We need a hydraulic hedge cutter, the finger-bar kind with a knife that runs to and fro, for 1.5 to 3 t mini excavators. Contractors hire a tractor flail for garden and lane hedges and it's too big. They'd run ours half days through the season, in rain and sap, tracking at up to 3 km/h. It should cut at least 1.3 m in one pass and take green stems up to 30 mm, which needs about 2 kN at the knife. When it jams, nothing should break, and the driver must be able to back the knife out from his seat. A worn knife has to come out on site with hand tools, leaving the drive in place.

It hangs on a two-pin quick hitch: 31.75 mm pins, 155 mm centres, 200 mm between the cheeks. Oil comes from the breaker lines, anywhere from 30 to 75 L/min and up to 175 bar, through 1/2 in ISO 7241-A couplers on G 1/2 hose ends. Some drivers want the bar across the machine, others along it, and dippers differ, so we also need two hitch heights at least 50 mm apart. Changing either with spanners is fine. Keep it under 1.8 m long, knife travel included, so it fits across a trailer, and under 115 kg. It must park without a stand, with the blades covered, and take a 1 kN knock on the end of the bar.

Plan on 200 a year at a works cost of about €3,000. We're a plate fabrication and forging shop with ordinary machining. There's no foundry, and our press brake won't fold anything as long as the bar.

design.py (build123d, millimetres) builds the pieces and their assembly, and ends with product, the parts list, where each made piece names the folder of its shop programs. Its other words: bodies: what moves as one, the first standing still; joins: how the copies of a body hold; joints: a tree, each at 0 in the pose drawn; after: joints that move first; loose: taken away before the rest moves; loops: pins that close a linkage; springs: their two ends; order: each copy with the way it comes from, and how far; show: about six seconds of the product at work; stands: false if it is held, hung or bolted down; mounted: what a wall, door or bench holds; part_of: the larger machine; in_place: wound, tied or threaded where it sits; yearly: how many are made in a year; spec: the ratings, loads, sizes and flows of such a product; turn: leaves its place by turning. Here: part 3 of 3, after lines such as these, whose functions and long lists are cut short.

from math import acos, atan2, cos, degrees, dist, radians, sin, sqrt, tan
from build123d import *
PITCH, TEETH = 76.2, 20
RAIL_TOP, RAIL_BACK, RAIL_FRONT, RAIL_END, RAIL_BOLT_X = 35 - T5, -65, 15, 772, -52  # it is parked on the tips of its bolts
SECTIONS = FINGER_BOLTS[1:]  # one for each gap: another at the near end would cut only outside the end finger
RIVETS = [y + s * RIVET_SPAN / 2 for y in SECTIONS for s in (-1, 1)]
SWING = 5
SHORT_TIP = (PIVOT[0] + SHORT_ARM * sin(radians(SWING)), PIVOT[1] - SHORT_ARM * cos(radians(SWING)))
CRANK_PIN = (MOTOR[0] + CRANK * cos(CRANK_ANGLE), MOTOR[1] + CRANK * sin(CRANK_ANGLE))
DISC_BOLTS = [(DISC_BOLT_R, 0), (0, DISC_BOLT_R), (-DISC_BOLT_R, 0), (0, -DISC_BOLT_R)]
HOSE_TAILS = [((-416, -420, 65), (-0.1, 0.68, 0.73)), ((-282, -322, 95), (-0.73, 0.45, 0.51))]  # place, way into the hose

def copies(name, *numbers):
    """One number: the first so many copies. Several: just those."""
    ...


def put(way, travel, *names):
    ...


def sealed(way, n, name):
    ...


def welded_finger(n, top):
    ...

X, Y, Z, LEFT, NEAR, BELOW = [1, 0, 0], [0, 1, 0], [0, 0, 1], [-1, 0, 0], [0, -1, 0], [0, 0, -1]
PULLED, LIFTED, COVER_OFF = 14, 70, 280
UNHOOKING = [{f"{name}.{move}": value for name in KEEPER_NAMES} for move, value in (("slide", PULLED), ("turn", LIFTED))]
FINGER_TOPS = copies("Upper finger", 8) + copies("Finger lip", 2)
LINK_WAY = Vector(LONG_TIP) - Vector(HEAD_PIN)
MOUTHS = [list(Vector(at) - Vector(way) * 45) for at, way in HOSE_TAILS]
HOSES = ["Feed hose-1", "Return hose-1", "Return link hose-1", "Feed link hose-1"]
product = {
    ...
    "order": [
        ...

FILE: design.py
        {"group": "linkage", "steps": [
            {"put": ["Bell crank-1"]}, put(Z, 50, "Hub-1"), put(BELOW, 30, "Pivot bearing-1", "Pivot needles-1"), put(Z, 30, "Pivot bearing-2", "Pivot needles-2"),
            put([-sin(radians(SWING)), cos(radians(SWING)), 0], 20, "Grease nipple-1"),
            {"group": "rod", "steps": [
                {"put": ["Rod end-1", "Rod end ball-1"]},
                *[put([CRANK_PIN[0] - SHORT_TIP[0], CRANK_PIN[1] - SHORT_TIP[1], 0], 40, name) for name in ("Jam nut-1", "Connecting rod-1")],
                put(Z, 30, "Eye bearing-1", "Eye needles-1")]},
            put(BELOW, 30, "@rod"), put(BELOW, 40, "Rod end bolt-1")]},
        put(Z, 20, "Pivot washer-1"), put(BELOW, 50, "Thrust washer-1"),
        {"put": ["@linkage"], "path": [[75, 0, 0], [0, 0, 40], [260, 0, 0]]},
        put(Z, 70, "Pivot pin-1"), put(Z, 20, "Pivot washer-2"), put(Z, 20, "Pivot cap-1"), put(Z, 90, "Pivot bolt-1"),
        put(BELOW, 60, "Crank pin-1"), put(BELOW, 30, "Thrust washer-2"), put(BELOW, 30, "Pin cap-1"), put(BELOW, 60, "Pin bolt-1"),

        *[step for n, top in enumerate(FINGER_TOPS[8:], 9) for step in welded_finger(n, top)],
        put(Z, 40, "Knife head-1"), put(Z, 30, "Head guide-1"), put(Z, 55, "Short finger bolt-1", *copies("Guide bolt", 3)),
        put(BELOW, 30, *copies("Finger nut", *range(9, 13))),
        # The knife goes in and out by the end of the bar, with the fingers and its head in place
        {"group": "knife", "steps": [
            {"put": ["Knife back-1"]}, *[put(BELOW, 20, *copies("Section", len(SECTIONS))[n::2]) for n in (0, 1)], put(Z, 40, *copies("Rivet", len(RIVETS)))]},
        put(NEAR, 1560, "@knife"), put(Z, 30, *copies("Head screw", 4)), put(Z, 30, "Head boss-1"),

        {"group": "link", "steps": [
            {"put": ["Link-1"]},
            *[step for n, way in ((2, LINK_WAY), (3, -LINK_WAY))
              for step in (put(list(way), 20, f"Jam nut-{n}"), put(list(way), 40, f"Rod end-{n}", f"Rod end ball-{n}"))]]},
        put(Z, 30, "@link"), put(Z, 60, "Rod end bolt-2", "Head bolt-1"),
        put(BELOW, 90, "Crank cover-1"), put(BELOW, 20, *copies("Cover screw", 4)),
        {"put": ["Guard-1"], "path": [[0, 0, 3], [0, -260, 0]]}, put(Z, 60, "Hood-1"), put(Z, 20, *copies("Guard bolt", 4)),
        {"group": "leg", "steps": [
            {"group": "leg top", "steps": [{"put": ["Leg-1"]}, put(Z, 140, *copies("Nut bar", 2), *copies("Row bar", 2)), put(BELOW, 50, "Tab nut-1")]},
            {"put": ["Foot-1"]}, *[put(Z, 20, name) for name in ("Leg ring-1", "Arm plate-1", "Leg ring-2", "Arm side-1", "Arm side-2", "Arm web-1",
                                                                 "Arm plate-2", "@leg top")], put(NEAR, 20, "Leg plate-1")]},
        put(LEFT, 120, "@leg"), put(BELOW, 60, "Arm shim-1"),
        *[put(way, 30, *copies(name, *numbers)) for way, numbers in ((NEAR, range(1, 5)), (Y, range(5, 9))) for name in ("Arm washer", "Arm bolt")],
        {"group": "sleeve", "steps": [
            {"put": ["Sleeve back-1"]}, put(X, 20, "Sleeve deck-1"), put(Y, 40, "Sleeve plate-2"), put(NEAR, 40, "Sleeve plate-1"),
            put(X, 60, "Sleeve guide-1"), put(X, 20, "Sleeve side-1"), put(NEAR, 20, "Bumper-1"), put(NEAR, 20, "Bumper cap-1")]},
        put(Z, 230, "@sleeve"), put(LEFT, 40, *copies("Leg bolt", 4)), put(Y, 20, *copies("Row washer", 2)), put(Y, 40, *copies("Row bolt", 2)),
        {"put": copies("Tab shim", 2), "path": [[0, 0, -35], [60, 0, 0]]}, put(NEAR, 20, "Tab washer-1"), put(NEAR, 40, "Tab bolt-1"),
        {"group": "hitch", "steps": [{"put": ["Top disc-1"]}, put(Z, 20, *copies("Cheek", 2)), put(Z, 60, *copies("Hitch pin", 2))]},

        {"group": "head", "steps": [
            {"put": ["Post flange-1"]}, put(Z, 20, "Post-1"), put(Z, 20, "Lower disc-1"), put(Z, 20, "@hitch"),
            put(Z, 60, *copies("Disc bolt", 4)),
            *[{"put": [f"{name}-{n}"], "path": [[0, 0, -30], [*at, 0]]} for n, at in enumerate(DISC_BOLTS, 1) for name in ("Disc washer", "Disc nut")]]},
        put(Z, 100, "@head"), put(Z, 30, *copies("Flange bolt", 5)),
        put(Z, 20, "Valve block-1"), put(Z, 70, *copies("Block bolt", 2)),
        *[step for n, way in enumerate((NEAR, NEAR, X, LEFT), 1) for step in sealed(way, n, f"Adaptor-{n}")],
        *sealed(Y, 7, "Relief valve-1"), *sealed(Y, 8, "Flow regulator-1"),
        put(NEAR, 20, "Hose end-1"), put(NEAR, 20, "Hose end-2"), put(X, 20, "Hose elbow-1"), put(LEFT, 14, "Short elbow-1"),
        put(Y, 20, "Short elbow-3"), put(Y, 20, "Short elbow-2"),
        # Each hose is crimped to both its ends on the bench, and is screwed on with them
        *[{"put": [name], "in_place": "threaded"} for name in HOSES],
        {"put": ["Hose sleeve-1"], "in_place": "threaded"}, {"put": ["Cable tie-1"], "in_place": "tied"},
        *[put(list(-Vector(way)), 40, name) for (_, way), names in zip(HOSE_TAILS, (("Hose end-3", "Coupler plug-1"), ("Hose end-4", "Coupler socket-1")))
          for name in names],
        # Each spring is looped into the cover and its hook, and is then stretched until the hook goes over the backbone
        put(X, 100, "Blade cover-1"), put(Z, 20, *copies("Keeper spring", 2)),
        *[{"put": [name], "in_place": "threaded"} for name in (*copies("Keeper hook", 2), *copies("Pull ring", 2))],
    ],
    "show": [*[{"move": move, "seconds": 0.5} for move in UNHOOKING], {"move": {"cover": COVER_OFF}, "seconds": 1.2},
             {"move": {"crank": -1800}, "seconds": 4, "steady": True}],
    "spec": {
        "work": [{"drive": "crank", "by": "fluid", "out": "knife", "travel": PITCH, "newtons": 2300, "rated": 100000}],
        "loads": [{"joint": "crank", "newton_metres": 100}, {"in": "Valve block-1", "bar": 175},
                  {"on": "Rail-1", "newtons": 1000, "way": LEFT, "at": [RAIL_FRONT, -RAIL_END, RAIL_TOP]},  # a knock on the end of the bar
                  {"on": "Rail-1", "newtons": 1500, "way": Y, "at": [RAIL_FRONT, 0, RAIL_TOP]}],  # the knife's reversal, with the regulator 8% fast
        "flows": [{"of": "hydraulic oil", "bar": 175, "in": MOUTHS[0], "out": MOUTHS[1], "bore": 9}],
        "mates": [["Valve block-1", "G1/2"]],
    },
}
